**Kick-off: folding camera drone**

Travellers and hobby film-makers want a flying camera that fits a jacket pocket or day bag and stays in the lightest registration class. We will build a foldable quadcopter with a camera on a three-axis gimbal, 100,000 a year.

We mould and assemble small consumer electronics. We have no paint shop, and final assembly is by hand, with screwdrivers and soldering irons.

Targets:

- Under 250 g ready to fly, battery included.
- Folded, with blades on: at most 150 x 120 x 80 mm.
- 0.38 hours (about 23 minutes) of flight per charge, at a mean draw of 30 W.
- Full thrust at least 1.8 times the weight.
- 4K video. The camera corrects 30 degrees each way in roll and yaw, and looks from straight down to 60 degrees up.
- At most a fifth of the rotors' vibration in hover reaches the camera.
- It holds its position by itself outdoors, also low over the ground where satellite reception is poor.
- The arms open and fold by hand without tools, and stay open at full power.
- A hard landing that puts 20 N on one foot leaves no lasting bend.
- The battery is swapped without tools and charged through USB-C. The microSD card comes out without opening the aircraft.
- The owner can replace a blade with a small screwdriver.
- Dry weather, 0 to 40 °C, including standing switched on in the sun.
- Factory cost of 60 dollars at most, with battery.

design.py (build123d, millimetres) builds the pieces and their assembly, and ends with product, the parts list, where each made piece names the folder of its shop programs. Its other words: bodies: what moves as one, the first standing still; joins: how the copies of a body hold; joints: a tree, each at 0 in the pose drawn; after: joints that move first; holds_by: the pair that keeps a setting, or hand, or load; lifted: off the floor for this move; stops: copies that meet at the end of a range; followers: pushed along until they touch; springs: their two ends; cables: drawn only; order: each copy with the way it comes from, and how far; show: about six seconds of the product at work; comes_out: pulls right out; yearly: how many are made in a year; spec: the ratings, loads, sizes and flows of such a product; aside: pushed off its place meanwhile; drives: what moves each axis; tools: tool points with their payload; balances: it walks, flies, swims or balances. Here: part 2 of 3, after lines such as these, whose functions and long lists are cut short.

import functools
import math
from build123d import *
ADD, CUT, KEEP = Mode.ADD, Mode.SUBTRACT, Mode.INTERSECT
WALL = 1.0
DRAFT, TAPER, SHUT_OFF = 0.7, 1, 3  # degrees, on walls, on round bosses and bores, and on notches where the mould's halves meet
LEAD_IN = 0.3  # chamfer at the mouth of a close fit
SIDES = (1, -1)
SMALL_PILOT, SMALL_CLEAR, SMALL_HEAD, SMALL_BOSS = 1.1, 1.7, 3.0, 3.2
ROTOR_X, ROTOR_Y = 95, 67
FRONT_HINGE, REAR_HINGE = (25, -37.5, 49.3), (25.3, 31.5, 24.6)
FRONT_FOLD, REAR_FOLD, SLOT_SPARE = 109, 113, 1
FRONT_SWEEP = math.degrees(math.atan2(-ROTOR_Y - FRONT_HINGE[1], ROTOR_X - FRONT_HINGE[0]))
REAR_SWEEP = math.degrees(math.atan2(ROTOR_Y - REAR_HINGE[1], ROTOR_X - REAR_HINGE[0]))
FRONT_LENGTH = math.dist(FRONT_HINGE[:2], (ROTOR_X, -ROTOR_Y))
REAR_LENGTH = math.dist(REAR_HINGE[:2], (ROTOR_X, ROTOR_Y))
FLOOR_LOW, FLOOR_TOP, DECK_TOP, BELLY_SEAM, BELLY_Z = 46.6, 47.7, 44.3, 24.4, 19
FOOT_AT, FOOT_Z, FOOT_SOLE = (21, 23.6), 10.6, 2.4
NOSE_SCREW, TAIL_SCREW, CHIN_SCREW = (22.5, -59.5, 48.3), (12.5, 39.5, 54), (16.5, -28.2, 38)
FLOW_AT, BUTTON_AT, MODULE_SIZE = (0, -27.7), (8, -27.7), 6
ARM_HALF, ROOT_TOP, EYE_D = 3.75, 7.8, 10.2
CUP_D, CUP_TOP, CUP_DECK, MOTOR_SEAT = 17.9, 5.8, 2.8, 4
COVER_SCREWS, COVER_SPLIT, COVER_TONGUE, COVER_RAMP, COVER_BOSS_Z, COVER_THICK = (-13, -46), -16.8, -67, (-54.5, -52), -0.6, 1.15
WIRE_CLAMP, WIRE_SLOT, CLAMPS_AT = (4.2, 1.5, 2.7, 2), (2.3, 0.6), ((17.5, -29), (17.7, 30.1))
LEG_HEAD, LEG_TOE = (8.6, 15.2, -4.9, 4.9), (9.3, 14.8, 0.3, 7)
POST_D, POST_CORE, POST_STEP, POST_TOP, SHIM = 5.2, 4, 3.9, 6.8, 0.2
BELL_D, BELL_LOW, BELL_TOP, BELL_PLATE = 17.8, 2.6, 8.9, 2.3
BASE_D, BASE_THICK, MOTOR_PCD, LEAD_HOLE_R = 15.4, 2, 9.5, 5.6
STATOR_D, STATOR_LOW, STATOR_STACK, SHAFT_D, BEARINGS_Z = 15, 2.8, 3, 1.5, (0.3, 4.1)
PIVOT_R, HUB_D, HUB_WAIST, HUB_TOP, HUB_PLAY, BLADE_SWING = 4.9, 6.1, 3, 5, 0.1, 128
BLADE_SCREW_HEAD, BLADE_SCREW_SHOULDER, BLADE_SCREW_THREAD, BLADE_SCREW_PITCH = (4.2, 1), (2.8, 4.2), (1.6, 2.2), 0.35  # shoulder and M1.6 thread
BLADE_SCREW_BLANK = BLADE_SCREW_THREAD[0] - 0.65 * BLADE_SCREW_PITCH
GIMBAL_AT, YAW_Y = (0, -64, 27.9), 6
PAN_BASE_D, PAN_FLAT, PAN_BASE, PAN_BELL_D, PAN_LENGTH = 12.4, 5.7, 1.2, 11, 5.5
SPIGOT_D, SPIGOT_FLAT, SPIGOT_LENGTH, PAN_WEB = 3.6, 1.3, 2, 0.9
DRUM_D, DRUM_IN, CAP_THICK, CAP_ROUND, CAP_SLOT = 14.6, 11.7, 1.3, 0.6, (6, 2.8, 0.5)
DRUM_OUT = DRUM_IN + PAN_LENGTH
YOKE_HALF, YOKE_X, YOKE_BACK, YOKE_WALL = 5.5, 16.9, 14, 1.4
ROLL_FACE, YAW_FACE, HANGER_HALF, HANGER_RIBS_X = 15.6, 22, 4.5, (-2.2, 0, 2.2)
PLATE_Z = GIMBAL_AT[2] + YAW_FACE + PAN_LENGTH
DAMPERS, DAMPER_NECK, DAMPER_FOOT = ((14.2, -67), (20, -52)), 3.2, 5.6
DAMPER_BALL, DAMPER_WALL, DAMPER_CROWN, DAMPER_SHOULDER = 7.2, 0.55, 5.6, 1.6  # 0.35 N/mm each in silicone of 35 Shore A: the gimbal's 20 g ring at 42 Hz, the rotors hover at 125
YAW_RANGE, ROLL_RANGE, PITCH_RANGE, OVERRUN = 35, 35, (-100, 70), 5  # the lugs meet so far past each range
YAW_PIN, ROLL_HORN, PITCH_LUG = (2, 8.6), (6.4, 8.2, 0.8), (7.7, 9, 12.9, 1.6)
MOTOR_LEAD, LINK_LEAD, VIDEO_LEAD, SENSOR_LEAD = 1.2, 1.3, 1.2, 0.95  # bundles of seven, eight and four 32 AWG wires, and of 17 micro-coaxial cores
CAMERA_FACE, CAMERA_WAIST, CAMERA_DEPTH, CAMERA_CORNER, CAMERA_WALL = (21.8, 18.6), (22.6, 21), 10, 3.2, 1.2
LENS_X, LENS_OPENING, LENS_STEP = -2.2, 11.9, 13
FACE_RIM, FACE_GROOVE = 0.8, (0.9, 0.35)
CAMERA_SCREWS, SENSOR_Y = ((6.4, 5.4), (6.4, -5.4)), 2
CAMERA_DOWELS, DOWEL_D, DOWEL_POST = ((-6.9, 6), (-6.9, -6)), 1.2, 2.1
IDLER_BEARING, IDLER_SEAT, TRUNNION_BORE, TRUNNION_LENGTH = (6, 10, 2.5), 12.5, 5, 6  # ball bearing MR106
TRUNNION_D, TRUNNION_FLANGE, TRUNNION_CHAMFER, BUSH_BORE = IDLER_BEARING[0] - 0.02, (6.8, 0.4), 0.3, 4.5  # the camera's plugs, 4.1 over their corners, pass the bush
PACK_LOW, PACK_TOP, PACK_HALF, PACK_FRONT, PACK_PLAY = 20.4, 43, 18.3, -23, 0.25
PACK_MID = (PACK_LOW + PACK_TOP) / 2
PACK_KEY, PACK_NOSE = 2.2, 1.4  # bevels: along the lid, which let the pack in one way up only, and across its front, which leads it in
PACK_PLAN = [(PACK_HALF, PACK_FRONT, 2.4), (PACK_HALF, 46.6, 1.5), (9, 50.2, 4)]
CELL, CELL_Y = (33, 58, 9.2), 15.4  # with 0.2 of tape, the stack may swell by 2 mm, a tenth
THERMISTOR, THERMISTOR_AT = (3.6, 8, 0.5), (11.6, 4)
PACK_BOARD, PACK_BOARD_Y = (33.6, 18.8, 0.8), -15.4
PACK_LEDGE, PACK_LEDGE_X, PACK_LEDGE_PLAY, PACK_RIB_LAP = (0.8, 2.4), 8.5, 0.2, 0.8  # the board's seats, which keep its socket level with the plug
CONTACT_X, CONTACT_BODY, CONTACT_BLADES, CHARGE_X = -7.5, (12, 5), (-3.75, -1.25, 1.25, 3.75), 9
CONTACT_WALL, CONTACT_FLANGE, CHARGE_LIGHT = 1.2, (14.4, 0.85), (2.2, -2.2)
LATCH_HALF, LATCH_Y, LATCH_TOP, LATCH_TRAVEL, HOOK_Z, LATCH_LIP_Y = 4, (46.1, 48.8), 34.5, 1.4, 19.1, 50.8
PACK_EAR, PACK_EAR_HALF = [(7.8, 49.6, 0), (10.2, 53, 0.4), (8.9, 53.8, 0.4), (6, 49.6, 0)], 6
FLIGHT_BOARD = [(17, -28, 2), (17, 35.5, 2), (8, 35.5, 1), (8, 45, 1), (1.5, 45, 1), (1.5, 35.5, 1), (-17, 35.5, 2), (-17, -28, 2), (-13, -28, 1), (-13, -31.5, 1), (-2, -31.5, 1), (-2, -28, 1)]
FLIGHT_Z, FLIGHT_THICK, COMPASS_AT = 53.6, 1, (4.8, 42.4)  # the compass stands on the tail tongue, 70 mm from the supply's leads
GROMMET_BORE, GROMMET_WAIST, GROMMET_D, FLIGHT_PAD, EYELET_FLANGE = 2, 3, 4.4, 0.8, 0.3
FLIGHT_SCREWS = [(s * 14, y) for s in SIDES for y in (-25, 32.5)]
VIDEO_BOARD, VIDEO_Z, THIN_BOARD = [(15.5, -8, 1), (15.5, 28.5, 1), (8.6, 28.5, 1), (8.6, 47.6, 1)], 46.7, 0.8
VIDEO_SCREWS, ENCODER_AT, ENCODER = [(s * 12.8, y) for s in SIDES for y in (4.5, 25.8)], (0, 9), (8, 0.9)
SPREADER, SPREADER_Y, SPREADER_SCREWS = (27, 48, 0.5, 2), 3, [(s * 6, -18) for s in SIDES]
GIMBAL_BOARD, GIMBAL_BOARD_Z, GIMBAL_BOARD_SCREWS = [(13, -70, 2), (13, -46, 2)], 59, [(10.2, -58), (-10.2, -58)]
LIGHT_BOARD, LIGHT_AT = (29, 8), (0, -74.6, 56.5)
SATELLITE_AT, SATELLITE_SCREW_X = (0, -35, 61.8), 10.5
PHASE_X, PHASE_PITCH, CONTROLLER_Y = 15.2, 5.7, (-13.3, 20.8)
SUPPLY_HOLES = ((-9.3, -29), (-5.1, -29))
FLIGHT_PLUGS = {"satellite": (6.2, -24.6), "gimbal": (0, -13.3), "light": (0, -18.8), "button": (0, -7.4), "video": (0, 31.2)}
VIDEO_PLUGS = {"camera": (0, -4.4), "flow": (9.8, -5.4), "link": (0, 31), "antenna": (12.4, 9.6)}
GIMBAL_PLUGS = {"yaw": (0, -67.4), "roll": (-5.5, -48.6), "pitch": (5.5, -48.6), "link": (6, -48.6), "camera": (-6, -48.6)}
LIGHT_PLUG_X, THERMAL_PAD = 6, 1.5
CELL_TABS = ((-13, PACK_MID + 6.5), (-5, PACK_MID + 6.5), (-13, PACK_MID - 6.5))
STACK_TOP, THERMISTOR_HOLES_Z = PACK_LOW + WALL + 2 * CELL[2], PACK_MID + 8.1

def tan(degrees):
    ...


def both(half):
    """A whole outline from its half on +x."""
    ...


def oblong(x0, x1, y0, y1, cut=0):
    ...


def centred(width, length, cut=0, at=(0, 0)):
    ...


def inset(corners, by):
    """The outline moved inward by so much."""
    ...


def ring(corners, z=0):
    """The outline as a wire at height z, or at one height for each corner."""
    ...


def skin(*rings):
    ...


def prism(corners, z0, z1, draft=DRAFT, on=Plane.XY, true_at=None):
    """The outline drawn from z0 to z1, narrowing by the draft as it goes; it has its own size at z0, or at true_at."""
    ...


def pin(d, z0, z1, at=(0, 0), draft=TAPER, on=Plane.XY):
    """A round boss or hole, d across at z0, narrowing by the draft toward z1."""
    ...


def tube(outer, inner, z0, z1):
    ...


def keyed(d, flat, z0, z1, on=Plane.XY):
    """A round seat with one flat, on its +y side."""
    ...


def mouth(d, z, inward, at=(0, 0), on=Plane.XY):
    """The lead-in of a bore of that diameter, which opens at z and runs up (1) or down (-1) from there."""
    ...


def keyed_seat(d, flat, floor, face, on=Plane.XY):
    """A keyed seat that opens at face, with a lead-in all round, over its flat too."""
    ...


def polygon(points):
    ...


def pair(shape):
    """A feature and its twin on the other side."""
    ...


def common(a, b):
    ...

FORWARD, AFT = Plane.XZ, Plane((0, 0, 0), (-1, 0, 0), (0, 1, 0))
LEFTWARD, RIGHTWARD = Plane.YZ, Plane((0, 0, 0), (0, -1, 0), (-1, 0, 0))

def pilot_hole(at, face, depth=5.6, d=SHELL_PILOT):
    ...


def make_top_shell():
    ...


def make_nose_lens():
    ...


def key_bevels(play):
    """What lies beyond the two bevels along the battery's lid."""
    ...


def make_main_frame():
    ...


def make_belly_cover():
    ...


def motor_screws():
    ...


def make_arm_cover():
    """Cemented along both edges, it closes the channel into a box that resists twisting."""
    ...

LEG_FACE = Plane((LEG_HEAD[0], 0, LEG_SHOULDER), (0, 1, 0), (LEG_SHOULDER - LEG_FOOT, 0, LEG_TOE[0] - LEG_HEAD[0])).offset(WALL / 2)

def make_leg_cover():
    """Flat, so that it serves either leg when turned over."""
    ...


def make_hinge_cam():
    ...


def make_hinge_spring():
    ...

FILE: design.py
def cross(span, width):
    a, b = span / 2, width / 2
    return [(a, -b), (a, b), (b, b), (b, a), (-b, a), (-b, b), (-a, b), (-a, -b), (-b, -b), (-b, -a), (b, -a), (b, -b)]


BLADE_SCREW_RECESS = (cross(2, 0.5), 0.8)


def blade_screw_profile(tip_d):
    (head_d, head), (shoulder_d, shoulder), (_, thread) = BLADE_SCREW_HEAD, BLADE_SCREW_SHOULDER, BLADE_SCREW_THREAD
    return [(0, -thread), (0.55, -thread), (tip_d / 2, 0.2 - thread), (tip_d / 2, -BLADE_SCREW_PITCH), (BLADE_SCREW_BLANK / 2, 0.1 - BLADE_SCREW_PITCH), (BLADE_SCREW_BLANK / 2, 0),
            (shoulder_d / 2, 0), (shoulder_d / 2, shoulder), (head_d / 2, shoulder), (head_d / 2, shoulder + head - 0.3), (head_d / 2 - 0.4, shoulder + head), (0, shoulder + head)]


@functools.cache
def make_blade_screw():
    top = BLADE_SCREW_SHOULDER[1] + BLADE_SCREW_HEAD[1]
    with BuildPart() as screw:
        with BuildSketch(Plane.XZ):
            Polygon(*blade_screw_profile(BLADE_SCREW_THREAD[0]), align=None)
        revolve()
        add(prism(polygon(BLADE_SCREW_RECESS[0]), top, top - BLADE_SCREW_RECESS[1], 0), mode=CUT)
    return screw.part


# ---------------------------------------------------------------- gimbal

def pan_seat(floor, face, on=Plane.XY):
    return keyed_seat(PAN_BASE_D + 0.1, PAN_FLAT + 0.05, floor, face, on)


def spigot_seat(floor, face, on=Plane.XY):
    return keyed_seat(SPIGOT_D + 0.08, SPIGOT_FLAT + 0.04, floor, face, on)


def lead_notch(floor, face, on=Plane.XY):
    """Open to the seat's rim, so that a motor goes in with its lead and plug on."""
    return prism(oblong(-1, 1, -PAN_BASE_D / 2 - 2, 1 - PAN_BASE_D / 2), floor, face, 0, on)


@functools.cache
def make_gimbal_plate():
    (front_x, front_y), (rear_x, rear_y) = DAMPERS
    yaw, top = (0, GIMBAL_AT[1] + YAW_Y), PLATE_Z + WALL
    pin_d, pin_r = YAW_PIN
    pin_angle = YAW_RANGE + OVERRUN + math.degrees(math.asin((HANGER_RIBS_X[-1] + 0.5 + pin_d / 2) / pin_r))
    with BuildPart() as plate:
        add(prism(both([(7, front_y, 2), (front_x - 1, front_y - 3.4, 1.5), (front_x + 4.4, front_y - 2.4, 2.8), (front_x, yaw[1] - 1, 2.5), (rear_x + 4, rear_y - 3, 2.5),
                        (rear_x + 3, rear_y + 3.6, 2.5), (9, rear_y + 3.5, 2)]), PLATE_Z, top, 0))
        add(pin(PAN_BASE_D + 2.1, PLATE_Z, PLATE_Z - 1, yaw))
        # Yaw stops, which the hanger's outer ribs meet
        add(pair(pin(pin_d, GIMBAL_AT[2] + YAW_FACE - 1.4, PLATE_Z, tuple(Vector(yaw) + Vector(0, pin_r).rotate(Axis.Z, -pin_angle)), -TAPER)))
        add([Pos(*yaw) * pan_seat(PLATE_Z, PLATE_Z - 1), Pos(*yaw) * lead_notch(PLATE_Z, PLATE_Z - 1.5)], mode=CUT)
        add([pin(SMALL_BOSS, GIMBAL_BOARD_Z, top, at, -TAPER) for at in GIMBAL_BOARD_SCREWS])
        add([pin(SMALL_PILOT, PLATE_Z, GIMBAL_BOARD_Z, at, 0) for at in GIMBAL_BOARD_SCREWS], mode=CUT)
        add([twin for at in DAMPERS for twin in pair(pin(DAMPER_NECK, PLATE_Z, top, at, 0))], mode=CUT)
        add(pin(1.6, PLATE_Z, top, yaw, 0), mode=CUT)
    return plate.part


def damper_skin(wall):
    """The outside of a damper, or its hollow, from the top of the frame's floor; the thin crown is the spring."""
    span, floor = PLATE_Z - FLOOR_TOP, FLOOR_TOP - FLOOR_LOW
    neck, foot, ball, crown = DAMPER_NECK / 2 - 0.03 - wall, DAMPER_FOOT / 2 - 0.03 - wall, DAMPER_BALL / 2 - wall, DAMPER_CROWN - wall
    low, high, round_ = -floor - 0.9, span + WALL + 0.9, DAMPER_SHOULDER - wall
    if wall:
        head, skirt = [(neck, high)], [(foot, low), (foot, wall / 2), (ball, 2 * wall)]
    else:
        head = [(neck, span - 0.6), (neck + 0.7, span - 0.6), (neck + 0.7, span), (neck, span), (neck, span + WALL), (neck + 0.55, span + WALL), (neck + 0.55, span + WALL + 0.3), (neck, high)]
        skirt = [(foot, low), (foot + 0.55, -floor - 0.3), (foot + 0.55, -floor), (foot, -floor), (foot, 0), (ball, 0)]
    with BuildPart() as body:
        with BuildSketch(Plane.XZ):
            with BuildLine():
                Polyline((ball - round_, crown), (neck, crown), *head, (0, high), (0, low), *skirt, (ball, crown - round_))
                RadiusArc((ball, crown - round_), (ball - round_, crown), -round_)
            make_face()
        revolve()
    return body.part


@functools.cache
def make_damper():
    """A hollow bell, open below, so that it strips off its core."""
    with BuildPart() as damper:
        add(damper_skin(0))
        add(damper_skin(DAMPER_WALL), mode=CUT)
    return damper.part


HANGER_BACK, HANGER_UNDER = ROLL_FACE + PAN_LENGTH, YAW_FACE - SPIGOT_LENGTH - 0.1 - PAN_WEB


@functools.cache
def make_hanger():
    arm_top, back = HANGER_UNDER + 1.2, HANGER_BACK + WALL
    inner, outer, half = ROLL_HORN
    with BuildPart() as hanger:
        # Riser with the roll motor's seat, and the stops that the yoke's horns meet
        add([pin(PAN_BASE_D + 2.1, back, HANGER_BACK - 1, on=AFT), prism(oblong(-HANGER_HALF, HANGER_HALF, 0, arm_top), back, HANGER_BACK, 0, AFT)])
        for s in SIDES:
            add(prism(oblong(s * HANGER_HALF - 0.9 * (s > 0), s * HANGER_HALF + 0.9 * (s < 0), 6, HANGER_UNDER + 0.5), HANGER_BACK, HANGER_BACK - 2.6, 0, AFT))
        add(pair(prism(oblong(inner + 0.2, outer, half, half + 2.2), HANGER_BACK - 2.8, back, -DRAFT, AFT).rotate(Axis.Y, ROLL_RANGE + OVERRUN)))
        add([pan_seat(HANGER_BACK, HANGER_BACK - 1, AFT), keyed(PAN_BASE_D + 0.7, PAN_FLAT + 0.35, HANGER_BACK - 1, HANGER_BACK - 3, AFT)], mode=CUT)
        add([lead_notch(back + 0.5, HANGER_BACK - 1.5, AFT), pin(1.6, HANGER_BACK, back, draft=0, on=AFT)], mode=CUT)
        # Top arm with the socket for the yaw motor
        add(skin(*(AFT * ring(oblong(-half, half, low, arm_top), y) for half, low, y in ((HANGER_HALF, HANGER_UNDER - 0.4, HANGER_BACK), (3.2, HANGER_UNDER, YAW_Y + 1.5)))))
        add(pin(6.6, HANGER_UNDER, YAW_FACE, (0, YAW_Y)))
        add([prism(oblong(x - 0.5, x + 0.5, YAW_Y + 1.6, HANGER_BACK), arm_top, YAW_FACE - 0.4) for x in HANGER_RIBS_X])
        add([Pos(0, YAW_Y) * spigot_seat(HANGER_UNDER + PAN_WEB, YAW_FACE), pin(1.6, HANGER_UNDER, YAW_FACE, (0, YAW_Y), 0)], mode=CUT)
    return hanger.part


NOTCH_ANGLE = -62


def drum_notch(width):
    """Where the leads leave a drum, behind and below."""
    return prism(oblong(4, 9, -width / 2, width / 2), DRUM_OUT, DRUM_OUT - 2.1, 3, LEFTWARD).rotate(Axis.X, NOTCH_ANGLE)


def motor_drum_bore():
    return pan_seat(DRUM_OUT - PAN_BASE, DRUM_OUT, LEFTWARD).fuse(pin(PAN_BELL_D + 0.48, DRUM_OUT - PAN_BASE, DRUM_IN - 0.5, draft=DRAFT, on=LEFTWARD), drum_notch(1.8))


def idler_drum_bore():
    """The room in which the camera's leads turn toward the notch, and behind it the bearing's seat."""
    _, outer, width = IDLER_BEARING
    face = IDLER_SEAT + width
    return pin(PAN_BASE_D + 0.2, DRUM_OUT, face, on=RIGHTWARD).fuse(pin(outer + 0.04, face, IDLER_SEAT, draft=0, on=RIGHTWARD), mouth(outer + 0.04, face, -1, on=RIGHTWARD),
                                                                   pin(outer - 1.2, IDLER_SEAT, DRUM_IN - 0.5, draft=0, on=RIGHTWARD), drum_notch(3.6).mirror(Plane.YZ))


def roll_socket():
    return spigot_seat(ROLL_FACE - SPIGOT_LENGTH - 0.1, ROLL_FACE, AFT).fuse(pin(1.6, ROLL_FACE, YOKE_BACK - YOKE_WALL - 0.2, draft=0, on=AFT))


DOWN_STOP, UP_STOP = OVERRUN - PITCH_RANGE[0] - 90, 90 - PITCH_RANGE[1] - OVERRUN  # degrees above the tail, where the camera's lugs end their travel


def pitch_stops():
    """A lug on the back of each drum: the left one is met from below as the camera looks down, the right one from above as it looks up."""
    _, outer, reach, thick = PITCH_LUG
    rim, root = DRUM_D / 2, DRUM_D / 2 - 1.5
    down = [(root, 0), (rim, 0), (rim, rim * tan(DOWN_STOP)), (outer, outer * tan(DOWN_STOP)), (outer - 0.1, outer * tan(DOWN_STOP) + thick), (root, outer * tan(DOWN_STOP) + thick)]
    up = [(root, 0), (outer, 0), (outer - 0.1, (outer - 0.1) * tan(UP_STOP)), (root, root * tan(UP_STOP))]
    return [prism(polygon(down), DRUM_IN + 0.1, reach + 0.3, 0, LEFTWARD), prism(polygon(up), -reach - 0.3, -DRUM_IN - 0.1, 0, LEFTWARD)]


@functools.cache
def make_yoke():
    outside = both([(YOKE_X, 0, 0), (YOKE_X, YOKE_BACK, 4.5)])
    inside = both([(YOKE_X - YOKE_WALL, -1, 0), (YOKE_X - YOKE_WALL, YOKE_BACK - YOKE_WALL, 4.5 - YOKE_WALL)])
    inner, outer, half = ROLL_HORN
    with BuildPart() as yoke:
        add(pair(pin(DRUM_D, DRUM_IN - 0.2, DRUM_OUT, draft=0, on=LEFTWARD)))
        for s in SIDES:
            add(prism(centred(2 * DRUM_IN, 20), 0, s * 8, -DRAFT), mode=CUT)
            add(prism(outside, 0, s * YOKE_HALF, 1).cut(prism(inside, 0, s * YOKE_HALF, -1)))
        add(pin(6.6, YOKE_BACK - 0.5, ROLL_FACE, draft=0, on=AFT))
        add([*pair(prism(oblong(inner, outer, YOKE_BACK - 0.5, HANGER_BACK - 1.4), -half, half, 0)), *pitch_stops()])
        add([motor_drum_bore(), idler_drum_bore(), roll_socket()], mode=CUT)
    return yoke.part


def drum_cap(screwed):
    length, width, depth = CAP_SLOT
    with BuildPart() as cap:
        with BuildSketch():
            Circle(DRUM_D / 2)
        extrude(amount=CAP_THICK)
        fillet(cap.edges().sort_by(Axis.Z)[-1], CAP_ROUND)
        with BuildSketch(Plane.XY.offset(CAP_THICK)):
            with Locations(((length - width) / 2, 0)):
                SlotOverall(length, width)
        extrude(amount=-depth, mode=CUT)
        if screwed:
            Hole(0.8)
        else:
            add(common(tube(PAN_BASE_D + 0.05, PAN_BASE_D - 1.75, -0.8, 0), prism(oblong(-8, 8, -8, 8), -1, 0, 0).cut(prism(oblong(-1, 8, -1, 8), -1, 0, 0))))
    return cap.part


def make_motor_cap():
    return drum_cap(True)


def make_idler_cap():
    return drum_cap(False)


def camera_hubs(case, on):
    """The ribs inside both flanks of a camera case that carry its axles."""
    half = CAMERA_WAIST[0] / 2
    return pair(common(case, prism(oblong(half - 2.2, half, -4.1, 4.1), 0, 12, -DRAFT, on)))


def camera_axles():
    flank, bore = CAMERA_WAIST[0] / 2, IDLER_BEARING[0] + 0.04
    return [spigot_seat(DRUM_IN - 3.2, flank, LEFTWARD), pin(bore, DRUM_IN, DRUM_IN - 3.2, draft=0, on=RIGHTWARD).fuse(mouth(bore, flank, -1, on=RIGHTWARD))]


def pitch_lugs():
    """Low on the left flank and high on the right one; their backs meet the drums' lugs."""
    inner, outer, reach, thick = PITCH_LUG
    lug = prism(oblong(CAMERA_WAIST[0] / 2 - 1.1, reach, -outer, -inner), 0, thick + 0.6, TAPER, FORWARD)
    return [lug, lug.rotate(Axis.Y, 180)]


def camera_hood(wall=0):
    waist, face = inset(centred(*CAMERA_WAIST, CAMERA_CORNER), wall), inset(centred(*CAMERA_FACE, CAMERA_CORNER), wall)
    rows = [(waist, 0), (inset(waist, 0.1), 5.5), *([(face, CAMERA_DEPTH - wall - 0.5)] if wall else [(face, CAMERA_DEPTH - 0.5), (inset(face, 0.45), CAMERA_DEPTH)])]
    return FORWARD * skin(*(ring(corners, y) for corners, y in rows))


@functools.cache
def make_camera_front():
    with BuildPart() as case:
        add(camera_hood())
        add(camera_hood(CAMERA_WALL), mode=CUT)
        # Face: a rim, a groove round the front plate, and the stepped opening for the lens
        rim, (groove, depth) = inset(centred(*CAMERA_FACE, CAMERA_CORNER), FACE_RIM), FACE_GROOVE
        add(prism(rim, CAMERA_DEPTH, CAMERA_DEPTH - depth, 10, FORWARD), mode=CUT)
        add(prism(inset(rim, groove), CAMERA_DEPTH - depth, CAMERA_DEPTH - 0.05, 10, FORWARD))
        add([pin(LENS_STEP, CAMERA_DEPTH, CAMERA_DEPTH - depth, (LENS_X, 0), 10, FORWARD), pin(LENS_OPENING, CAMERA_DEPTH - depth, CAMERA_DEPTH - CAMERA_WALL - 0.5, (LENS_X, 0), 10, FORWARD)], mode=CUT)
        add([*camera_hubs(camera_hood(WALL / 2), FORWARD), *pitch_lugs()])
        # Posts that seat the sensor board; their dowels clock it, and set the back on the front
        for at in CAMERA_DOWELS:
            dowel_end = -SENSOR_Y - THIN_BOARD - 1.4
            add([pin(DOWEL_POST, -SENSOR_Y, CAMERA_DEPTH - 1.2, at, -DRAFT, FORWARD), pin(DOWEL_D, -SENSOR_Y, dowel_end + LEAD_IN, at, 0, FORWARD), pin(DOWEL_D, dowel_end + LEAD_IN, dowel_end, at, 35, FORWARD)])
        add([pin(SMALL_BOSS, -SENSOR_Y, CAMERA_DEPTH - 1.2, at, -TAPER, FORWARD) for at in CAMERA_SCREWS])
        add([*camera_axles(), *(FORWARD * pilot_hole(at, -SENSOR_Y, 5, SMALL_PILOT) for at in CAMERA_SCREWS)], mode=CUT)
    return case.part


def camera_barrel(wall=0):
    width, height = CAMERA_WAIST
    return common(prism(inset(centred(width, height + 0.02, CAMERA_CORNER), wall), 0, 12, 1.5, AFT), pin(height + 0.1 - 2 * wall, -15, 15, draft=0, on=LEFTWARD))


def camera_bores():
    seat = SENSOR_Y + THIN_BOARD + WALL
    return [tower_hole for x, z in CAMERA_SCREWS for tower_hole in (pin(SMALL_HEAD, seat, 12, (-x, z), -TAPER, AFT), pin(SMALL_CLEAR, seat, seat - WALL, (-x, z), 0, AFT))]


@functools.cache
def make_camera_back():
    with BuildPart() as case:
        add(camera_barrel())
        add(camera_barrel(CAMERA_WALL), mode=CUT)
        add(camera_hubs(camera_barrel(WALL / 2), AFT))
        add([common(pin(SMALL_HEAD + 2 * WALL, SENSOR_Y + THIN_BOARD, 12, (-x, z), -TAPER, AFT), camera_barrel(WALL / 2)) for x, z in CAMERA_SCREWS])
        add([common(pin(DOWEL_D + 1.9, SENSOR_Y + THIN_BOARD + 0.1, 12, (-x, z), -TAPER, AFT), camera_barrel(WALL / 2)) for x, z in CAMERA_DOWELS])
        add([*camera_axles(), *camera_bores(), *(pin(DOWEL_D + 0.06, SENSOR_Y, SENSOR_Y + THIN_BOARD + 1.8, (-x, z), 0, AFT) for x, z in CAMERA_DOWELS)], mode=CUT)
    return case.part


@functools.cache
def make_trunnion():
    with BuildPart() as trunnion:
        add([pin(TRUNNION_D, -TRUNNION_LENGTH, 0, draft=0), pin(TRUNNION_FLANGE[0], 0, TRUNNION_FLANGE[1], draft=0)])
        chamfer(trunnion.edges().sort_by(Axis.Z)[0], TRUNNION_CHAMFER)
        Hole(TRUNNION_BORE / 2)
    return trunnion.part


# ---------------------------------------------------------------- battery

def pack_room(way, wall=WALL):
    room = prism(inset(both(PACK_PLAN), wall), PACK_MID, (PACK_TOP if way > 0 else PACK_LOW) - way * wall)
    y = PACK_FRONT + PACK_NOSE + wall * math.sqrt(2)
    return room.cut(*key_bevels(-wall), prism(polygon([(y + 2, PACK_TOP + 2), (y - 6, PACK_TOP + 2), (y - 6, PACK_TOP - 6)]), -30, 30, 0, LEFTWARD)) if way > 0 else room


def pack_windows():
    """For the contacts, the USB-C socket (8.94 x 3.26, 4.3 over its shield), the charging light and the latch's thumb piece."""
    front = lambda x, width, height: prism(centred(width, height, 0.5, (x, PACK_MID)), -PACK_FRONT - 1.2, 1 - PACK_FRONT, 0, FORWARD)
    return [front(CONTACT_X, CONTACT_FLANGE[0] + 0.8, CONTACT_BODY[1] + 0.8), front(CHARGE_X, 9.4, 4.6), front(CHARGE_LIGHT[0], 1.6, 1.6 - 2 * CHARGE_LIGHT[1]),
            prism(oblong(-3.2, 3.2, PACK_MID - 2.5, PACK_MID + 0.6 + LATCH_TRAVEL), LATCH_Y[1], 53, 0, AFT)]


def weld_tongues(floor):
    """They set the halves for welding, ahead of the cells and behind them."""
    (x0, y0, _), (x1, y1, _) = PACK_PLAN[1:]
    seats = [Location((PACK_HALF, PACK_BOARD_Y - 3.6, 0)), Location((0.6 * x0 + 0.4 * x1, 0.6 * y0 + 0.4 * y1, 0), (0, 0, math.degrees(math.atan2(x0 - x1, y1 - y0))))]
    tongue = prism(oblong(-2 * WALL - 0.06, -WALL - 0.06, -1.3, 1.3), PACK_MID + 1.2, floor, -DRAFT)
    backing = prism(oblong(-WALL - 0.9, -0.6, -1.2, 1.8), PACK_MID - 0.15, floor, -DRAFT, true_at=PACK_MID + 1.2)
    return [twin for seat in seats for twin in pair(seat * tongue.fuse(backing))]


def pack_half(way):
    skin_z = PACK_TOP if way > 0 else PACK_LOW
    floor, rib = skin_z - way * WALL / 2, PACK_MID + way * 0.1
    with BuildPart() as half:
        add(pack_room(way, 0))
        if way < 0:
            chamfer(half.faces().sort_by(Axis.Z)[0].edges(), 0.5)
        add(pack_room(way), mode=CUT)
        # Bulkhead behind the cells, the latch's guides, and slots for the board
        add(prism(oblong(-LATCH_HALF - 1, LATCH_HALF + 1, LATCH_Y[0] - 1.3, LATCH_Y[0] - 0.3), rib, floor, -DRAFT))
        add(pair(prism(oblong(LATCH_HALF + 0.3, LATCH_HALF + 1.3, LATCH_Y[0] - 1, 49.5), rib, floor, -DRAFT)))
        for y in (PACK_BOARD_Y + 0.2, PACK_BOARD_Y - PACK_BOARD[2] - 1.2):
            add(pair(common(prism(oblong(PACK_BOARD[0] / 2 - 0.7, PACK_HALF - 0.6, y, y + WALL), rib, floor, -DRAFT), pack_room(way, WALL / 2))))
        # The board stands between ledges in tray and lid; a low rib behind each long edge takes the push of the plugs
        edge, back = PACK_MID + way * PACK_BOARD[1] / 2, PACK_BOARD_Y + 0.1
        add(pair(prism(centred(*PACK_LEDGE, 0, (PACK_LEDGE_X, PACK_BOARD_Y - PACK_BOARD[2] / 2)), edge + PACK_LEDGE_PLAY * (way > 0), floor, -DRAFT)))
        add(prism(oblong(-PACK_LEDGE_X - WALL, PACK_LEDGE_X + WALL, back, back + WALL), edge - way * PACK_RIB_LAP, floor, -DRAFT))
        add(pair(prism(PACK_EAR, PACK_MID, PACK_MID + way * PACK_EAR_HALF)))  # finger and thumb pull the pack out by these
        if way < 0:
            add(weld_tongues(floor))
            add(prism(oblong(-LATCH_HALF + 0.8, LATCH_HALF - 0.8, LATCH_Y[0] - 0.1, LATCH_Y[1] - 0.65), PACK_LOW - 0.2, PACK_LOW + WALL + 0.2, 0), mode=CUT)
        add(pack_windows(), mode=CUT)
    return half.part


@functools.cache
def make_battery_lid():
    return pack_half(1)


@functools.cache
def make_battery_tray():
    return pack_half(-1)


LATCH_PARTING = sum(LATCH_Y) / 2

@functools.cache
def make_battery_latch():
    front, back = LATCH_Y
    with BuildPart() as latch:
        add(prism(oblong(-LATCH_HALF, LATCH_HALF, PACK_LOW + WALL, LATCH_TOP), front, back, 0, AFT))
        add(prism(polygon([(front + 1.3, HOOK_Z), (back - 0.8, HOOK_Z), (back - 0.8, PACK_LOW + 1), (front, PACK_LOW + 1), (front, HOOK_Z + 1.3)]), 1 - LATCH_HALF, LATCH_HALF - 1, 0, LEFTWARD))
        add(prism(oblong(-3, 3, PACK_MID - 2.3, PACK_MID + 0.6, 0.6), back, back + 2.9, 0, AFT))
        add(pin(1.6, LATCH_TOP, LATCH_TOP + 1.8, (0, LATCH_PARTING), 0))
        add(prism(oblong(-LATCH_HALF + 1.2, LATCH_HALF - 1.2, PACK_LOW + 2.4, LATCH_TOP - 1.2, 0.5), front, back - 1.2, 1, AFT), mode=CUT)
    return latch.part


# ---------------------------------------------------------------- boards

def board(corners, thick, holes=(), hole_d=SMALL_CLEAR):
    with BuildPart() as part:
        with BuildSketch():
            add(Face(ring(corners)))
            if holes:
                with Locations(*holes):
                    Circle(hole_d / 2, mode=CUT)
        extrude(amount=thick, dir=(0, 0, 1))
    return part.part


def make_flight_board():
    return board(FLIGHT_BOARD, FLIGHT_THICK, FLIGHT_SCREWS, GROMMET_WAIST)


def make_video_board():
    return board(both(VIDEO_BOARD), THIN_BOARD, VIDEO_SCREWS)


def make_gimbal_board():
    return board(both(GIMBAL_BOARD), THIN_BOARD, GIMBAL_BOARD_SCREWS)


def make_light_board():
    return board(centred(*LIGHT_BOARD, 0.5), THIN_BOARD)


def make_battery_board():
    return board(centred(*PACK_BOARD[:2], 1), PACK_BOARD[2])


def make_heat_spreader():
    width, length, thick, height = SPREADER
    with BuildPart() as spreader:
        with BuildSketch(Plane.XZ):
            with Locations((0, height)):
                RectangleRounded(width, 2 * height, 2 * thick)
                RectangleRounded(width - 2 * thick, 2 * (height - thick), thick, mode=CUT)
            Rectangle(width, height, align=(Align.CENTER, Align.MIN), mode=KEEP)
        extrude(amount=length / 2, both=True)
        with Locations(*((x, y - SPREADER_Y) for x, y in SPREADER_SCREWS)):
            Hole(SMALL_CLEAR / 2)
    return spreader.part


# ---------------------------------------------------------------- bought parts

def turned(*profile):
    with BuildPart() as part:
        with BuildSketch(Plane.XZ):
            Polygon(*profile, align=None)
        revolve()
    return part.part


def screw(d, length, head_d, head, point):
    """A cross-recessed pan-head screw; point is the length and the radius of its tip."""
    body = turned((0, -length), (point[1], -length), (d / 2, point[0] - length), (d / 2, 0), (head_d / 2, 0), (head_d / 2, 0.55 * head), (0.34 * head_d, head), (0, head))
    return body.cut(prism(polygon(cross(0.55 * head_d, 0.14 * head_d)), head, 0.35 * head, 0))


def tapping_screw(d, length):
    return screw(d, length, round(1.9 * d, 1), round(0.83 * d, 2), (0.8 * d, 0.1 * d))


def wound_stator(d, hub, bore, low, stack, overhang):
    """Nine teeth with their coils."""
    with BuildPart() as stator:
        with BuildSketch(Plane.XY.offset(low)):
            Circle(d / 2)
            Circle(0.46 * d, mode=CUT)
            with PolarLocations(0.48 * d, 9, 20):
                Rectangle(0.1 * d, 0.06 * d, mode=CUT)
            with PolarLocations((0.465 * d + hub / 2) / 2 - 0.1, 9):
                Rectangle(0.465 * d - hub / 2 + 0.2, 0.08 * d)
            Circle(hub / 2)
            Circle(bore / 2, mode=CUT)
        extrude(amount=stack)
        coil_length = 0.44 * d - hub / 2 - 0.15
        for k in range(9):
            add(prism(centred(0.33 * hub, stack + 2 * overhang, 0.045 * d, (0, low + stack / 2)), hub / 2 + 0.15, hub / 2 + coil_length, -9, LEFTWARD).rotate(Axis.Z, 40 * k))
    return stator.part


def make_motor_base():
    with BuildPart() as base:
        add([pin(BASE_D, 0, BASE_THICK, draft=0), pin(5.2, 0, BEARINGS_Z[1] + 2, draft=0)])
        add([pin(4, 0, BEARINGS_Z[0] + 2, draft=0), pin(3.3, 0, 7, draft=0), pin(4, BEARINGS_Z[1], 7, draft=0), pin(2.8, 0, BASE_THICK, (-LEAD_HOLE_R, 0), 0)], mode=CUT)
        add([pin(1.6, 0, BASE_THICK, at, 0) for at in motor_screws()], mode=CUT)
    return base.part


def make_motor_stator():
    return wound_stator(STATOR_D, 6.8, 5.2, STATOR_LOW, STATOR_STACK, 0.25)


def make_motor_bearing():
    return tube(4, SHAFT_D + 0.04, 0, 2)


def make_motor_bell():
    with BuildPart() as bell:
        add(pin(BELL_D, BELL_LOW, BELL_TOP, draft=0))
        chamfer(bell.edges().sort_by(Axis.Z)[-1], 0.25)
        add(pin(BELL_D - 0.9, BELL_LOW, BELL_TOP - BELL_PLATE, draft=0), mode=CUT)
        with BuildSketch(Plane.XY.offset(BELL_TOP)) as windows:
            Circle(7.2)
            Circle(2.7, mode=CUT)
            Rectangle(BELL_D, 3.4, mode=CUT)
            Rectangle(1.9, BELL_D, mode=CUT)
            fillet(windows.vertices(), 0.5)
        extrude(amount=-BELL_PLATE, mode=CUT)
        add([pin(BLADE_SCREW_THREAD[0], BELL_LOW, BELL_TOP, (s * PIVOT_R, 0), 0) for s in SIDES], mode=CUT)
        add(tube(SHAFT_D + 0.2, SHAFT_D, BELL_TOP - 0.15, BELL_TOP), mode=CUT)
        # Shaft, with its thrust washer and its clip
        add([pin(SHAFT_D, -0.6, BELL_TOP - 1, draft=0), pin(2.2, BEARINGS_Z[1] + 2.03, BELL_TOP - 1, draft=0), pin(2.8, -0.1, BEARINGS_Z[0] - 0.03, draft=0)])
    return bell.part


def make_motor_magnets():
    with BuildPart() as magnets:
        with BuildSketch(Plane.XY.offset(STATOR_LOW - 0.3)):
            Circle(BELL_D / 2 - 0.45)
            Circle(STATOR_D / 2 + 0.15, mode=CUT)
            with PolarLocations(STATOR_D / 2 + 0.4, 12):
                Rectangle(0.8, 0.6, mode=CUT)
        extrude(amount=STATOR_STACK + 0.6)
    return magnets.part


def make_gimbal_stator():
    with BuildPart() as stator:
        add([keyed(PAN_BASE_D, PAN_FLAT, 0, PAN_BASE), pin(3.6, 0, 4.3, draft=0), wound_stator(8.6, 4.2, 3.4, 1.9, 1.9, 0.4)])
        add([pin(1.4, 0, 2.3, draft=0), pin(1.54, 2.5, 4.3, draft=0)], mode=CUT)
    return stator.part


def make_gimbal_rotor():
    top = PAN_LENGTH + SPIGOT_LENGTH
    with BuildPart() as rotor:
        add(pin(PAN_BELL_D, PAN_BASE + 0.2, PAN_LENGTH, draft=0))
        add(pin(8.9, 0, 4.4, draft=0), mode=CUT)
        add([keyed(SPIGOT_D, SPIGOT_FLAT, PAN_LENGTH, top), pin(1.5, 2.6, PAN_LENGTH, draft=0)])
        add(pin(1.4, top, top - 2.3, draft=0), mode=CUT)
    return rotor.part


def make_camera_module():
    """Sensor board with its inertial chip, lens holder and M8 lens; it looks along -y."""
    with BuildPart() as module:
        add(prism(centred(17.4, 14.6, 1.2), -SENSOR_Y - THIN_BOARD, -SENSOR_Y, 0, FORWARD))
        add([pin(d, -5, 0, at, 0, FORWARD) for d, places in ((SMALL_CLEAR, CAMERA_SCREWS), (DOWEL_D + 0.06, CAMERA_DOWELS)) for at in places], mode=CUT)
        add([prism(centred(9.6, 9.6, 0.8, (LENS_X, 0)), -SENSOR_Y, 1.5, 0, FORWARD), pin(8, 1.5, 6, (LENS_X, 0), 0, FORWARD), pin(11.4, 6, 8.9, (LENS_X, 0), 0, FORWARD)])
        add(pin(10.2, 8.9, 8.2, (LENS_X, 0), 0, FORWARD), mode=CUT)
        add([prism(centred(2.5, 3, 0, (0, 3.5)), SENSOR_Y + THIN_BOARD, SENSOR_Y + 1.6, 0, AFT), prism(centred(3, 8, 0, (4.5, 0)), SENSOR_Y + THIN_BOARD, SENSOR_Y + 2, 0, AFT)])
    return module.part


def make_camera_lens():
    with BuildPart() as lens:
        with BuildSketch(Plane.XZ):
            with BuildLine():
                Polyline((0, 1.2), (0, 0), (5.1, 0), (5.1, 0.55), (3.9, 0.55), (3.8, 0.7), (2.7, 0.7), (2.6, 0.85), (1.6, 0.85))
                RadiusArc((1.6, 0.85), (0, 1.2), -4)
            make_face()
        revolve()
    return lens.part


def make_satellite_module():
    with BuildPart() as module:
        add(board(centred(2 * SATELLITE_SCREW_X + 4, 17, 1), THIN_BOARD, [(s * SATELLITE_SCREW_X, 0) for s in SIDES]))
        add([prism(centred(15, 15, 1), THIN_BOARD, THIN_BOARD + 4, 0), prism(centred(12, 10), -1.5, 0, 0)])
    return module.part


def make_flow_camera():
    with BuildPart() as camera:
        add([prism(centred(MODULE_SIZE, MODULE_SIZE), 0, 4, 0), pin(4.2, 0, -0.7, draft=0)])
    return camera.part


def make_power_button():
    with BuildPart() as switch:
        add([prism(centred(MODULE_SIZE, MODULE_SIZE), 0, 3.5, 0), pin(3.5, 0, -1.4, draft=0)])
    return switch.part


def make_battery_plug():
    """Blade connector: a flange on each face of its wall takes the battery's push and pull; the blades point along +y."""
    (width, height), (flange, thick) = CONTACT_BODY, CONTACT_FLANGE
    with BuildPart() as plug:
        add(prism(centred(width, height), 0, 4.2, 0, FORWARD))
        add([prism(centred(flange, height), face, face + thick, 0, FORWARD) for face in (-thick, CONTACT_WALL + 0.2)])
        add([prism(centred(0.6, 3, 0, (x, 0)), -thick, -thick - 4.5, 0, FORWARD) for x in CONTACT_BLADES])
    return plug.part


def make_battery_socket():
    width, height = CONTACT_BODY
    depth = PACK_BOARD_Y - PACK_BOARD[2] - PACK_FRONT - CONTACT_FLANGE[1] - 0.2
    with BuildPart() as socket:
        add(prism(centred(width, height), 0, depth, 0))
        add([prism(centred(0.62, 3.4, 0, (x, 0)), depth, depth - 5, 0) for x in CONTACT_BLADES], mode=CUT)
    return socket.part


def block(width, length, height, cut=0):
    return prism(centred(width, length, cut), 0, height, 0)


def make_cell():
    with BuildPart() as cell:
        add(block(*CELL))
        fillet(cell.edges().filter_by(Axis.Y), 1.5)
    return cell.part


def make_board_damper():
    """A grommet: the board lies in its groove, and touches neither boss, eyelet nor screw."""
    bore, waist, rim, top = GROMMET_BORE / 2, GROMMET_WAIST / 2, GROMMET_D / 2, 2 * FLIGHT_PAD + FLIGHT_THICK
    return turned((bore, 0), (rim, 0), (rim, FLIGHT_PAD), (waist, FLIGHT_PAD), (waist, top - FLIGHT_PAD), (rim, top - FLIGHT_PAD), (rim, top), (bore, top))


def make_board_eyelet():
    """The screw draws it down on the boss, so that the grommet isn't crushed."""
    shank, top = GROMMET_BORE / 2, 2 * FLIGHT_PAD + FLIGHT_THICK
    return turned((0.75, 0), (shank, 0), (shank, top), (2, top), (2, top + EYELET_FLANGE), (0.75, top + EYELET_FLANGE))


def make_antenna():
    return pin(1.6, 0, 30, draft=0)


# ---------------------------------------------------------------- where things stand

# On a table the aircraft stands nose up, on its front legs and the two feet under its belly.
TOE_Y = (Location((ROTOR_X, -ROTOR_Y, 0), (0, 0, FRONT_SWEEP)) * Pos(LEG_TOE[0] + 0.6, LEG_TOE[3] - 0.9)).position.Y
STANCE = math.degrees(math.atan2(FOOT_Z, FOOT_AT[1] + FOOT_SOLE / 2 - TOE_Y))
STAND = Pos(0, 0, TOE_Y * math.sin(math.radians(STANCE))) * Rot(-STANCE, 0, 0)

# Each arm: name, hinge, heading, length, fold, turning sense of its rotor, and the angles at which rotor and blades stand
ARMS = [("front left", FRONT_HINGE, FRONT_SWEEP, FRONT_LENGTH, FRONT_FOLD, -1, 49, (4, 6)),
        ("front right", (-FRONT_HINGE[0], *FRONT_HINGE[1:]), 180 - FRONT_SWEEP, FRONT_LENGTH, -FRONT_FOLD, 1, 131, (-7, -7)),
        ("rear left", REAR_HINGE, REAR_SWEEP, REAR_LENGTH, -REAR_FOLD, 1, 134, (4, 2)),
        ("rear right", (-REAR_HINGE[0], *REAR_HINGE[1:]), 180 - REAR_SWEEP, REAR_LENGTH, REAR_FOLD, -1, 58, (-2, 0))]
ROOTS = [STAND * Location(hinge, (0, 0, heading)) for _, hinge, heading, *_ in ARMS]
TIPS = [root * Pos(row[3], 0) for root, row in zip(ROOTS, ARMS)]
MOTORS = [tip * Pos(0, 0, MOTOR_SEAT) for tip in TIPS]
BELLS = [motor * Rot(0, 0, row[6] - row[2]) for motor, row in zip(MOTORS, ARMS)]
PIVOTS = [bell * Rot(0, 0, 180 * k) * Pos(PIVOT_R, 0, BELL_TOP) * Rot(0, 0, row[7][k]) for bell, row in zip(BELLS, ARMS) for k in (0, 1)]
CLOCKWISE = [k for k in range(8) if ARMS[k // 2][5] < 0]
ANTICLOCKWISE = [k for k in range(8) if ARMS[k // 2][5] > 0]
GIMBAL = STAND * Pos(GIMBAL_AT)
PANS = [STAND * Pos(0, GIMBAL_AT[1] + YAW_Y, PLATE_Z) * Rot(0, 180, 0), GIMBAL * Location(AFT) * Pos(0, 0, HANGER_BACK) * Rot(0, 180, 0),
        GIMBAL * Location(LEFTWARD) * Pos(0, 0, DRUM_OUT) * Rot(0, 180, 0)]
CLAMP_Z = (FLOOR_TOP + WIRE_CLAMP[1], DECK_TOP + WIRE_CLAMP[2])
CLAMPS = [STAND * Pos(s * x, y, z) * Rot(tilt, 0, 0) for (x, y), z, tilt in zip(CLAMPS_AT, CLAMP_Z, (90, -90)) for s in SIDES]
IDLER = GIMBAL * Location(RIGHTWARD)
PACK_FACE = STAND * Pos(0, PACK_BOARD_Y, PACK_MID) * Location(FORWARD)
FLIP = Rot(180, 0, 0)


def up_from(x, y, z):
    return STAND * Pos(x, y, z) * FLIP


def place(frame, *point):
    """A point of that frame, in the product's coordinates."""
    return [round(v, 3) for v in (frame * Pos(*point)).position]


def way(frame, *direction):
    return [round(v, 5) for v in (frame * Pos(*direction)).position - frame.position]


UP, DOWN, TO_NOSE, TO_TAIL, TO_LEFT, TO_RIGHT = (way(STAND, *d) for d in ((0, 0, 1), (0, 0, -1), (0, -1, 0), (0, 1, 0), (1, 0, 0), (-1, 0, 0)))


# ---------------------------------------------------------------- cables

def cable(d, finish, *runs):
    """Each run is a body, the frame that its points are given in, and the points; a point may add its own direction."""
    points = [(body, Vector(place(frame, *p[:3])), Vector(way(frame, *p[3])) if len(p) > 3 else None) for body, frame, *some in runs for p in some]
    through = []
    for k, (body, point, heading) in enumerate(points):
        heading = heading or (point - points[k - 1][1]).normalized() + (points[k + 1][1] - point).normalized()
        through.append([body, list(point), [round(v, 4) for v in heading.normalized()]])
    return {"d": d, "finish": finish, "through": through}


RISING, FALLING, AHEAD, ASTERN, INWARD = (0, 0, 1), (0, 0, -1), (0, -1, 0), (0, 1, 0), (-1, 0, 0)


def along_arm(k, level, radius, low):
    """One wire's way from the cup past both bosses and round the eye; radius and low are its place under the eye."""
    length, side = ARMS[k][3], -math.copysign(1, ARMS[k][4])
    return [(length + COVER_SCREWS[0] - 0.5, 2.08 * side, level, INWARD), (length + COVER_SCREWS[1], 2.08 * side, level + 0.6, INWARD), (20, 1.6 * side, level + 1.9, INWARD),
            (11, (radius - 3.8) * side, low + 1.5, INWARD), (radius + 1.7, (radius - 3.2) * side, 0.8 * low + 0.3), (0.72 * radius, 0.72 * radius * side, low, (-0.7, 0.7 * side, 0))]


def phase_wire(k, n):
    name, hinge, _, length, *_ = ARMS[k]
    s, o = math.copysign(1, hinge[0]), 0.8 * (n - 1)
    radius, low = ((4.1, 0.5), (4.9, 0.5), (4.1, 1.4))[n]
    hole_y = CONTROLLER_Y[k // 2] + PHASE_PITCH * (n - 1) * (-1 if k < 2 else 1)
    (x, y), z, half = CLAMPS_AT[k // 2], CLAMP_Z[k // 2], WIRE_CLAMP[3] / 2
    x, rise_y, top = x + o, hole_y - 3.8, FLIGHT_Z + FLIGHT_THICK
    if k < 2:  # the loop is what the fold winds round the post
        inside = [(20.5, -44.6 - o, 50), (12.8 - 0.7 * o, -43.2 - o, 50.2), (12.6 - o, -36 - o, 49.6 - o), (x, y - half, z, ASTERN), (x, y + half, z, ASTERN), (x, rise_y - 3, z, ASTERN)]
    else:
        lane = 21.2 + o
        inside = [(lane + 0.9, 38.6, 25.4 + 0.3 * o), (lane, 41.6, 28.4, RISING), (lane, 38.9, 30.9, AHEAD), (lane, 36.4, 33.4, RISING), (lane, 38.4 + 0.5 * o, 37.4), (20.6, 38.4 + 1.1 * o, 41.4),
                  (19.5, 37.4 + 1.1 * o, 44, (-0.35, -0.3, 1)), (x, y + half + 1.6, z + 0.1, AHEAD), (x, y + half, z, AHEAD), (x, y - half, z, AHEAD), (x, rise_y + 3.5, z, AHEAD)]
    # Round the flight board's edge and into its hole from above
    inside += [(18.1, rise_y, z + 3.5, RISING), (18.1, rise_y, top, RISING), ((18.1 + PHASE_X) / 2, (rise_y + hole_y) / 2, top + 2.4), (PHASE_X, hole_y, top, FALLING)]
    inside = [(s * x, y, z, *((s * dx, dy, dz) for dx, dy, dz in heading)) for x, y, z, *heading in inside]
    arm_run = [(length - LEAD_HOLE_R - o, 0, MOTOR_SEAT + 1, FALLING), (length - LEAD_HOLE_R - o, 0, CUP_DECK + 0.9, FALLING), *along_arm(k, 1.3 + o, radius, low)]
    return cable(0.7, ("red rubber", "black rubber", "yellow rubber")[n], (f"{name} arm", ROOTS[k], *arm_run), ("airframe", STAND, *inside))


ANTENNA_AT = Location(LEG_FACE) * Pos(1.2, -6, 1.4) * Rot(90, 0, 0)


def antenna_lead(k):
    s, length, (x, y) = SIDES[k], ARMS[k][3], VIDEO_PLUGS["antenna"]
    top = (Pos(length, 0) * ANTENNA_AT).position
    arm_run = [(top.X, s * top.Y, top.Z, RISING), (length + 7.5, 0, -2.6, INWARD), (length, -s * 1.2, -2), (length - 8.5, -s * 2, -0.5), *along_arm(k, -0.2, 4.9, 1.4)]
    inside = [(s * 20.5, -45, 51.2), (s * 12.5, -45, 51.6), (s * 9, -39, 51), (s * 11, -31, 49.6), (s * 10.8, -24.5, 48.6), (s * 12.6, -17, 48.6), (s * 14.7, -8, 48.6, ASTERN), (s * 14.7, 4, 48.6, ASTERN),
              (s * x, y - 1, VIDEO_Z + THIN_BOARD + 1.4)]
    return cable(0.7, "grey plastic", (f"{ARMS[k][0]} arm", ROOTS[k], *arm_run), ("airframe", STAND, *inside[:-1], (*inside[-1], (-s * 0.6, 1, 0))))


NOTCH_WAY = tuple(Vector(0, 1, 0).rotate(Axis.X, NOTCH_ANGLE))


def in_drum(x, out, aside):
    """A point so far from the pitch axis toward a drum's notch, and so far aside."""
    return tuple(Vector(x, out, aside).rotate(Axis.X, NOTCH_ANGLE))


def round_yoke(s, start, aside=0):
    """Through a drum's notch to the back of the yoke, and in a loop to the hanger's back."""
    x = s * (DRUM_OUT - 0.7)
    return [("yoke", GIMBAL, (*in_drum(x, start, aside), NOTCH_WAY), (*in_drum(x, DRUM_D / 2, aside), NOTCH_WAY), (s * 15.8, 8.6, aside - 8.9, (-s * 0.2, 1, 0)), (s * (13.6 - aside / 2), 14.6, aside - 7.6), (s * (11.8 - aside), 19.8, aside / 2 - 3.6)),
            ("hanger", GIMBAL, (s * (11.4 - aside), 22.5, 4), (s * (7.5 - aside), 24.2, 9.6 - aside), (s * (2.6 - aside), 22.8, 17, RISING), (s * (2.6 - aside), 22.8, 21, RISING))]


def gimbal_plug(name, top):
    x, y = GIMBAL_PLUGS[name]
    return x, y + 2 * (y > -58) - 2 * (y < -58), GIMBAL_BOARD_Z + (THIN_BOARD + 0.9 if top else -0.9)


def flight_plug(name):
    return (*FLIGHT_PLUGS[name], FLIGHT_Z + FLIGHT_THICK + 1.5, FALLING)


def video_plug(name):
    return VIDEO_PLUGS[name][0], VIDEO_PLUGS[name][1] - 2, VIDEO_Z + THIN_BOARD + 0.9, ASTERN


def from_camera(aside):
    """The loose cores twist along the pitch axis, and bend toward the notch while still in the trunnion."""
    return [("camera", GIMBAL, (*in_drum(LENS_X - 4.8, 0, aside), INWARD), (*in_drum(4.5 - DRUM_OUT, -1.3, aside), INWARD)), *round_yoke(-1, 2.5, aside)]


def cables():
    yaw_lead = (0, GIMBAL_AT[1] + YAW_Y - PAN_BASE_D / 2, PLATE_Z - PAN_BASE / 2, AHEAD)
    return [
        *(phase_wire(k, n) for k in range(4) for n in range(3)),
        *(antenna_lead(k) for k in (0, 1)),
        *(cable(1.6, colour, ("airframe", STAND, (x, PACK_FRONT - 3.3, PACK_MID + CONTACT_BODY[1] / 2, RISING), (x, y, FLOOR_LOW, RISING), (x, y, FLIGHT_Z, RISING)))
          for (x, y), colour in zip(SUPPLY_HOLES, ("red rubber", "black rubber"))),
        cable(MOTOR_LEAD, "black plastic", ("airframe", STAND, yaw_lead, (0, -69.7, 53.4, AHEAD), (0, -73.3, 57, RISING), (*gimbal_plug("yaw", 1), ASTERN))),
        cable(MOTOR_LEAD, "black plastic", ("hanger", GIMBAL, (0, HANGER_BACK, -5.9, ASTERN), (0, HANGER_BACK + 4, -1.9, RISING), (0, 22.8, 12, RISING), (0, 22.8, 21, RISING)),
              ("airframe", STAND, (0.8, -36.8, 52.7, ASTERN), (-0.6, -33, 55.9, (-0.45, 0, 1)), (-2.4, -36.8, 59.2, AHEAD), (*gimbal_plug("roll", 0), AHEAD))),
        cable(MOTOR_LEAD, "black plastic", *round_yoke(1, PAN_BASE_D / 2), ("airframe", STAND, (3, -37, 52.8, ASTERN), (5.7, -33.2, 55.4, (1, 0, 1)), (8.3, -37, 58.1, AHEAD), (*gimbal_plug("pitch", 0), AHEAD))),
        cable(VIDEO_LEAD, "black plastic", *from_camera(0.6), ("airframe", STAND, (-2, -41.2, 52.6, RISING), (-2.2, -37.5, 56.3, ASTERN), (-2.4, -33.8, 52.6, FALLING), (-2.2, -29.9, 48.7, ASTERN), (0, -19, 48.6, ASTERN), video_plug("camera"))),
        cable(SENSOR_LEAD, "black plastic", *from_camera(-0.6), ("airframe", STAND, (-4.9, -38.9, 53.7), (-8.8, -37.2, 58.2), (-9.5, -39.9, 60.6), (*gimbal_plug("camera", 1), AHEAD))),
        cable(LINK_LEAD, "black plastic", ("airframe", STAND, (*gimbal_plug("link", 1), ASTERN), (5, -40.5, 59.5), (2.5, -33, 58.7), (0, -26, 60.5), (-0.9, -18.4, 61.6), flight_plug("gimbal"))),
        # The satellite module's lead is long enough for the top shell to lie beside the aircraft
        cable(SENSOR_LEAD, "black plastic", ("airframe", STAND, (6, SATELLITE_AT[1] + 5, SATELLITE_AT[2] - 0.8, ASTERN), (11, -19, 61.5), (12, 0, 62, ASTERN), (8, 4, 62, INWARD), (4, 0, 62, AHEAD), (6, -20, 60.6, AHEAD),
                                            flight_plug("satellite"))),
        cable(0.8, "red rubber", ("airframe", STAND, (LIGHT_PLUG_X, LIGHT_AT[1] + 2.3, 53.5, ASTERN), (8.5, -66, 53), (13, -57, 52.5), (14, -46, 53.8), (13.5, -37, 56.5), (11.5, -27, 58), (8, -19, 58.6), (2.9, -18, 59.4), flight_plug("light"))),
        cable(0.8, "white plastic", ("airframe", STAND, (*BUTTON_AT, BELLY_Z + WALL + 3.5, RISING), (6.5, -30.5, 36), (3, -30, 47, RISING), (1.5, -30, 54), (-2.5, -26, 58.6), (-3.5, -16, 59.6), (-1.1, -9.9, 59.4), flight_plug("button"))),
        cable(MOTOR_LEAD, "black plastic", ("airframe", STAND, (*FLOW_AT, BELLY_Z + WALL + 4, RISING), (3, -27.5, 33), (7.5, -29, 44.6, RISING), (8.2, -24.9, 48.6, ASTERN), (9.2, -17, 48.6), video_plug("flow"))),
        cable(LINK_LEAD, "red rubber", ("airframe", STAND, (*VIDEO_PLUGS["link"], VIDEO_Z + THIN_BOARD + 0.9, RISING), (-0.6, 35.2, 52.4, ASTERN), (-1.2, 39.4, 56.4, RISING), (-0.6, 35.3, 60.4, AHEAD), flight_plug("video"))),
        *(cable(1, colour, ("battery", STAND, (x, CELL_Y - CELL[1] / 2, z, AHEAD), (x, PACK_BOARD_Y, z, AHEAD))) for (x, z), colour in zip(CELL_TABS, ("red rubber", "white plastic", "black rubber"))),
        cable(THERMISTOR[2], "black plastic", ("battery", STAND, (THERMISTOR_AT[0], THERMISTOR_AT[1] - THERMISTOR[1] / 2, STACK_TOP + THERMISTOR[2] / 2, AHEAD), (THERMISTOR_AT[0], CELL_Y - CELL[1] / 2, STACK_TOP + THERMISTOR[2] / 2, AHEAD),
                                               (THERMISTOR_AT[0], PACK_BOARD_Y, THERMISTOR_HOLES_Z, AHEAD))),
    ]


# ---------------------------------------------------------------- what moves, and the order of assembly

def copies(name, numbers):
    return [f"{name}-{n}" for n in numbers]


def nth(name, k, each=1):
    """The copies that belong to the k-th place, counted from 0."""
    return copies(name, range(each * k + 1, each * k + each + 1))


def arm_copy(k):
    return f"{ARMS[k][0].capitalize()} arm-1"


def blade_copy(n):
    return f"Clockwise blade-{CLOCKWISE.index(n) + 1}" if n in CLOCKWISE else f"Anticlockwise blade-{ANTICLOCKWISE.index(n) + 1}"


def blade_name(n):
    return f"{ARMS[n // 2][0]} blade {'AB'[n % 2]}"


def blade_range(n):
    """A blade swings until it meets its twin's hub; spinning flings it straight."""
    return [s * BLADE_SWING - ARMS[n // 2][7][n % 2] for s in (-1, 1)]


def fixed_motor(k):
    return [*nth("Motor base", k), *nth("Motor stator", k), *nth("Motor bearing", k, 2)]


def turning_motor(k):
    return [*nth("Motor bell", k), *nth("Motor magnets", k)]


def stowed(k):
    """Rotor and blades turned so that both blades lie back along the arm, leaning away from the fuselage."""
    name, _, heading, _, fold, _, bell, blades = ARMS[k]
    lie = heading + 180 + math.copysign(16, fold)
    turn = math.remainder(lie - 90 - bell, 180)
    return {f"{name} rotor": round(turn), **{blade_name(2 * k + n): round(math.remainder(lie - bell - turn - 180 * n - blades[n], 360)) for n in (0, 1)}}


def before_fold(k):
    return stowed(k) if k > 1 else {**stowed(k), **stowed(k + 2), f"{ARMS[k + 2][0]} fold": ARMS[k + 2][4]}


def put(what, come=None, travel=20):
    return {"put": what, **({"from": come, "travel": travel} if come else {})}


def arm_steps(k):
    leg = [put(nth("Antenna", k), way(TIPS[k], -1, 0, -0.1), 12), put(nth("Leg cover", k), way(TIPS[k], -1, 0, -0.015), 10)] if k < 2 else []
    return {"group": f"{ARMS[k][0]} arm", "steps": [put([arm_copy(k)]), put(fixed_motor(k) + turning_motor(k), UP), put(nth("Motor screw", k, 3), DOWN), *leg,
                                                  put(nth("Arm cover", k), DOWN, 55), put(nth("Cup cover", k), DOWN, 55), put(nth("Cover screw", k, 2), DOWN)]}


def hinge_steps(*some):
    return [put([f"Hinge shim-{k + 1}" for k in some], UP), *(put([f"@{ARMS[k][0]} arm"], UP, 70) for k in some)]


def detent_steps(*some):
    return [put([f"Hinge cam-{k + 1}" for k in some], UP), put([f"Hinge spring-{k + 1}" for k in some], UP)]


def pan_motor(n):
    return [f"Gimbal stator-{n}", f"Gimbal rotor-{n}"]


def moulded(name, material="ABS", finish="#2e2f31 plastic", **more):
    return {name: {"folder": name.lower().replace(" ", "_"), "material": material, "finish": finish, **more}}


def tapped(d, pitch, start, end, male=False):
    return {"male": male, "d": d, "pitch": pitch, "from": list(start), "to": list(end)}


if __name__ == "__main__":
    shim, cam, hinge_spring, arm_cover, leg_cover = tube(EYE_D - 0.4, POST_D + 0.2, -SHIM, 0), make_hinge_cam(), make_hinge_spring(), make_arm_cover(), make_leg_cover()
    motor_base, motor_stator, motor_bearing, motor_bell, motor_magnets = make_motor_base(), make_motor_stator(), make_motor_bearing(), make_motor_bell(), make_motor_magnets()
    gimbal_stator, gimbal_rotor, cell, antenna, board_damper = make_gimbal_stator(), make_gimbal_rotor(), make_cell(), make_antenna(), make_board_damper()
    hinge_screw, shell_screw, small_screw, long_screw = tapping_screw(1.7, 12), tapping_screw(1.7, 6), tapping_screw(1.4, 4), tapping_screw(1.4, 6)
    motor_screw, gimbal_screw = screw(1.6, 3, 3.2, 1.3, (0.2, 0.6)), screw(1.4, 2.5, 2.5, 0.5, (0.15, 0.55))
    bore, outer, width = IDLER_BEARING
    assembly = Compound(children=[
        STAND * make_main_frame(),  # Main frame-1
        STAND * make_top_shell(),  # Top shell-1
        STAND * make_belly_cover(),  # Belly cover-1
        STAND * make_nose_lens(),  # Nose lens-1
        *[root * Pos(0, 0, -1.2) * FLIP * hinge_screw for root in ROOTS],  # Hinge screw
        *[up_from(s * x, y, z) * shell_screw for x, y, z in (CHIN_SCREW, NOSE_SCREW, TAIL_SCREW) for s in SIDES],  # Shell screw
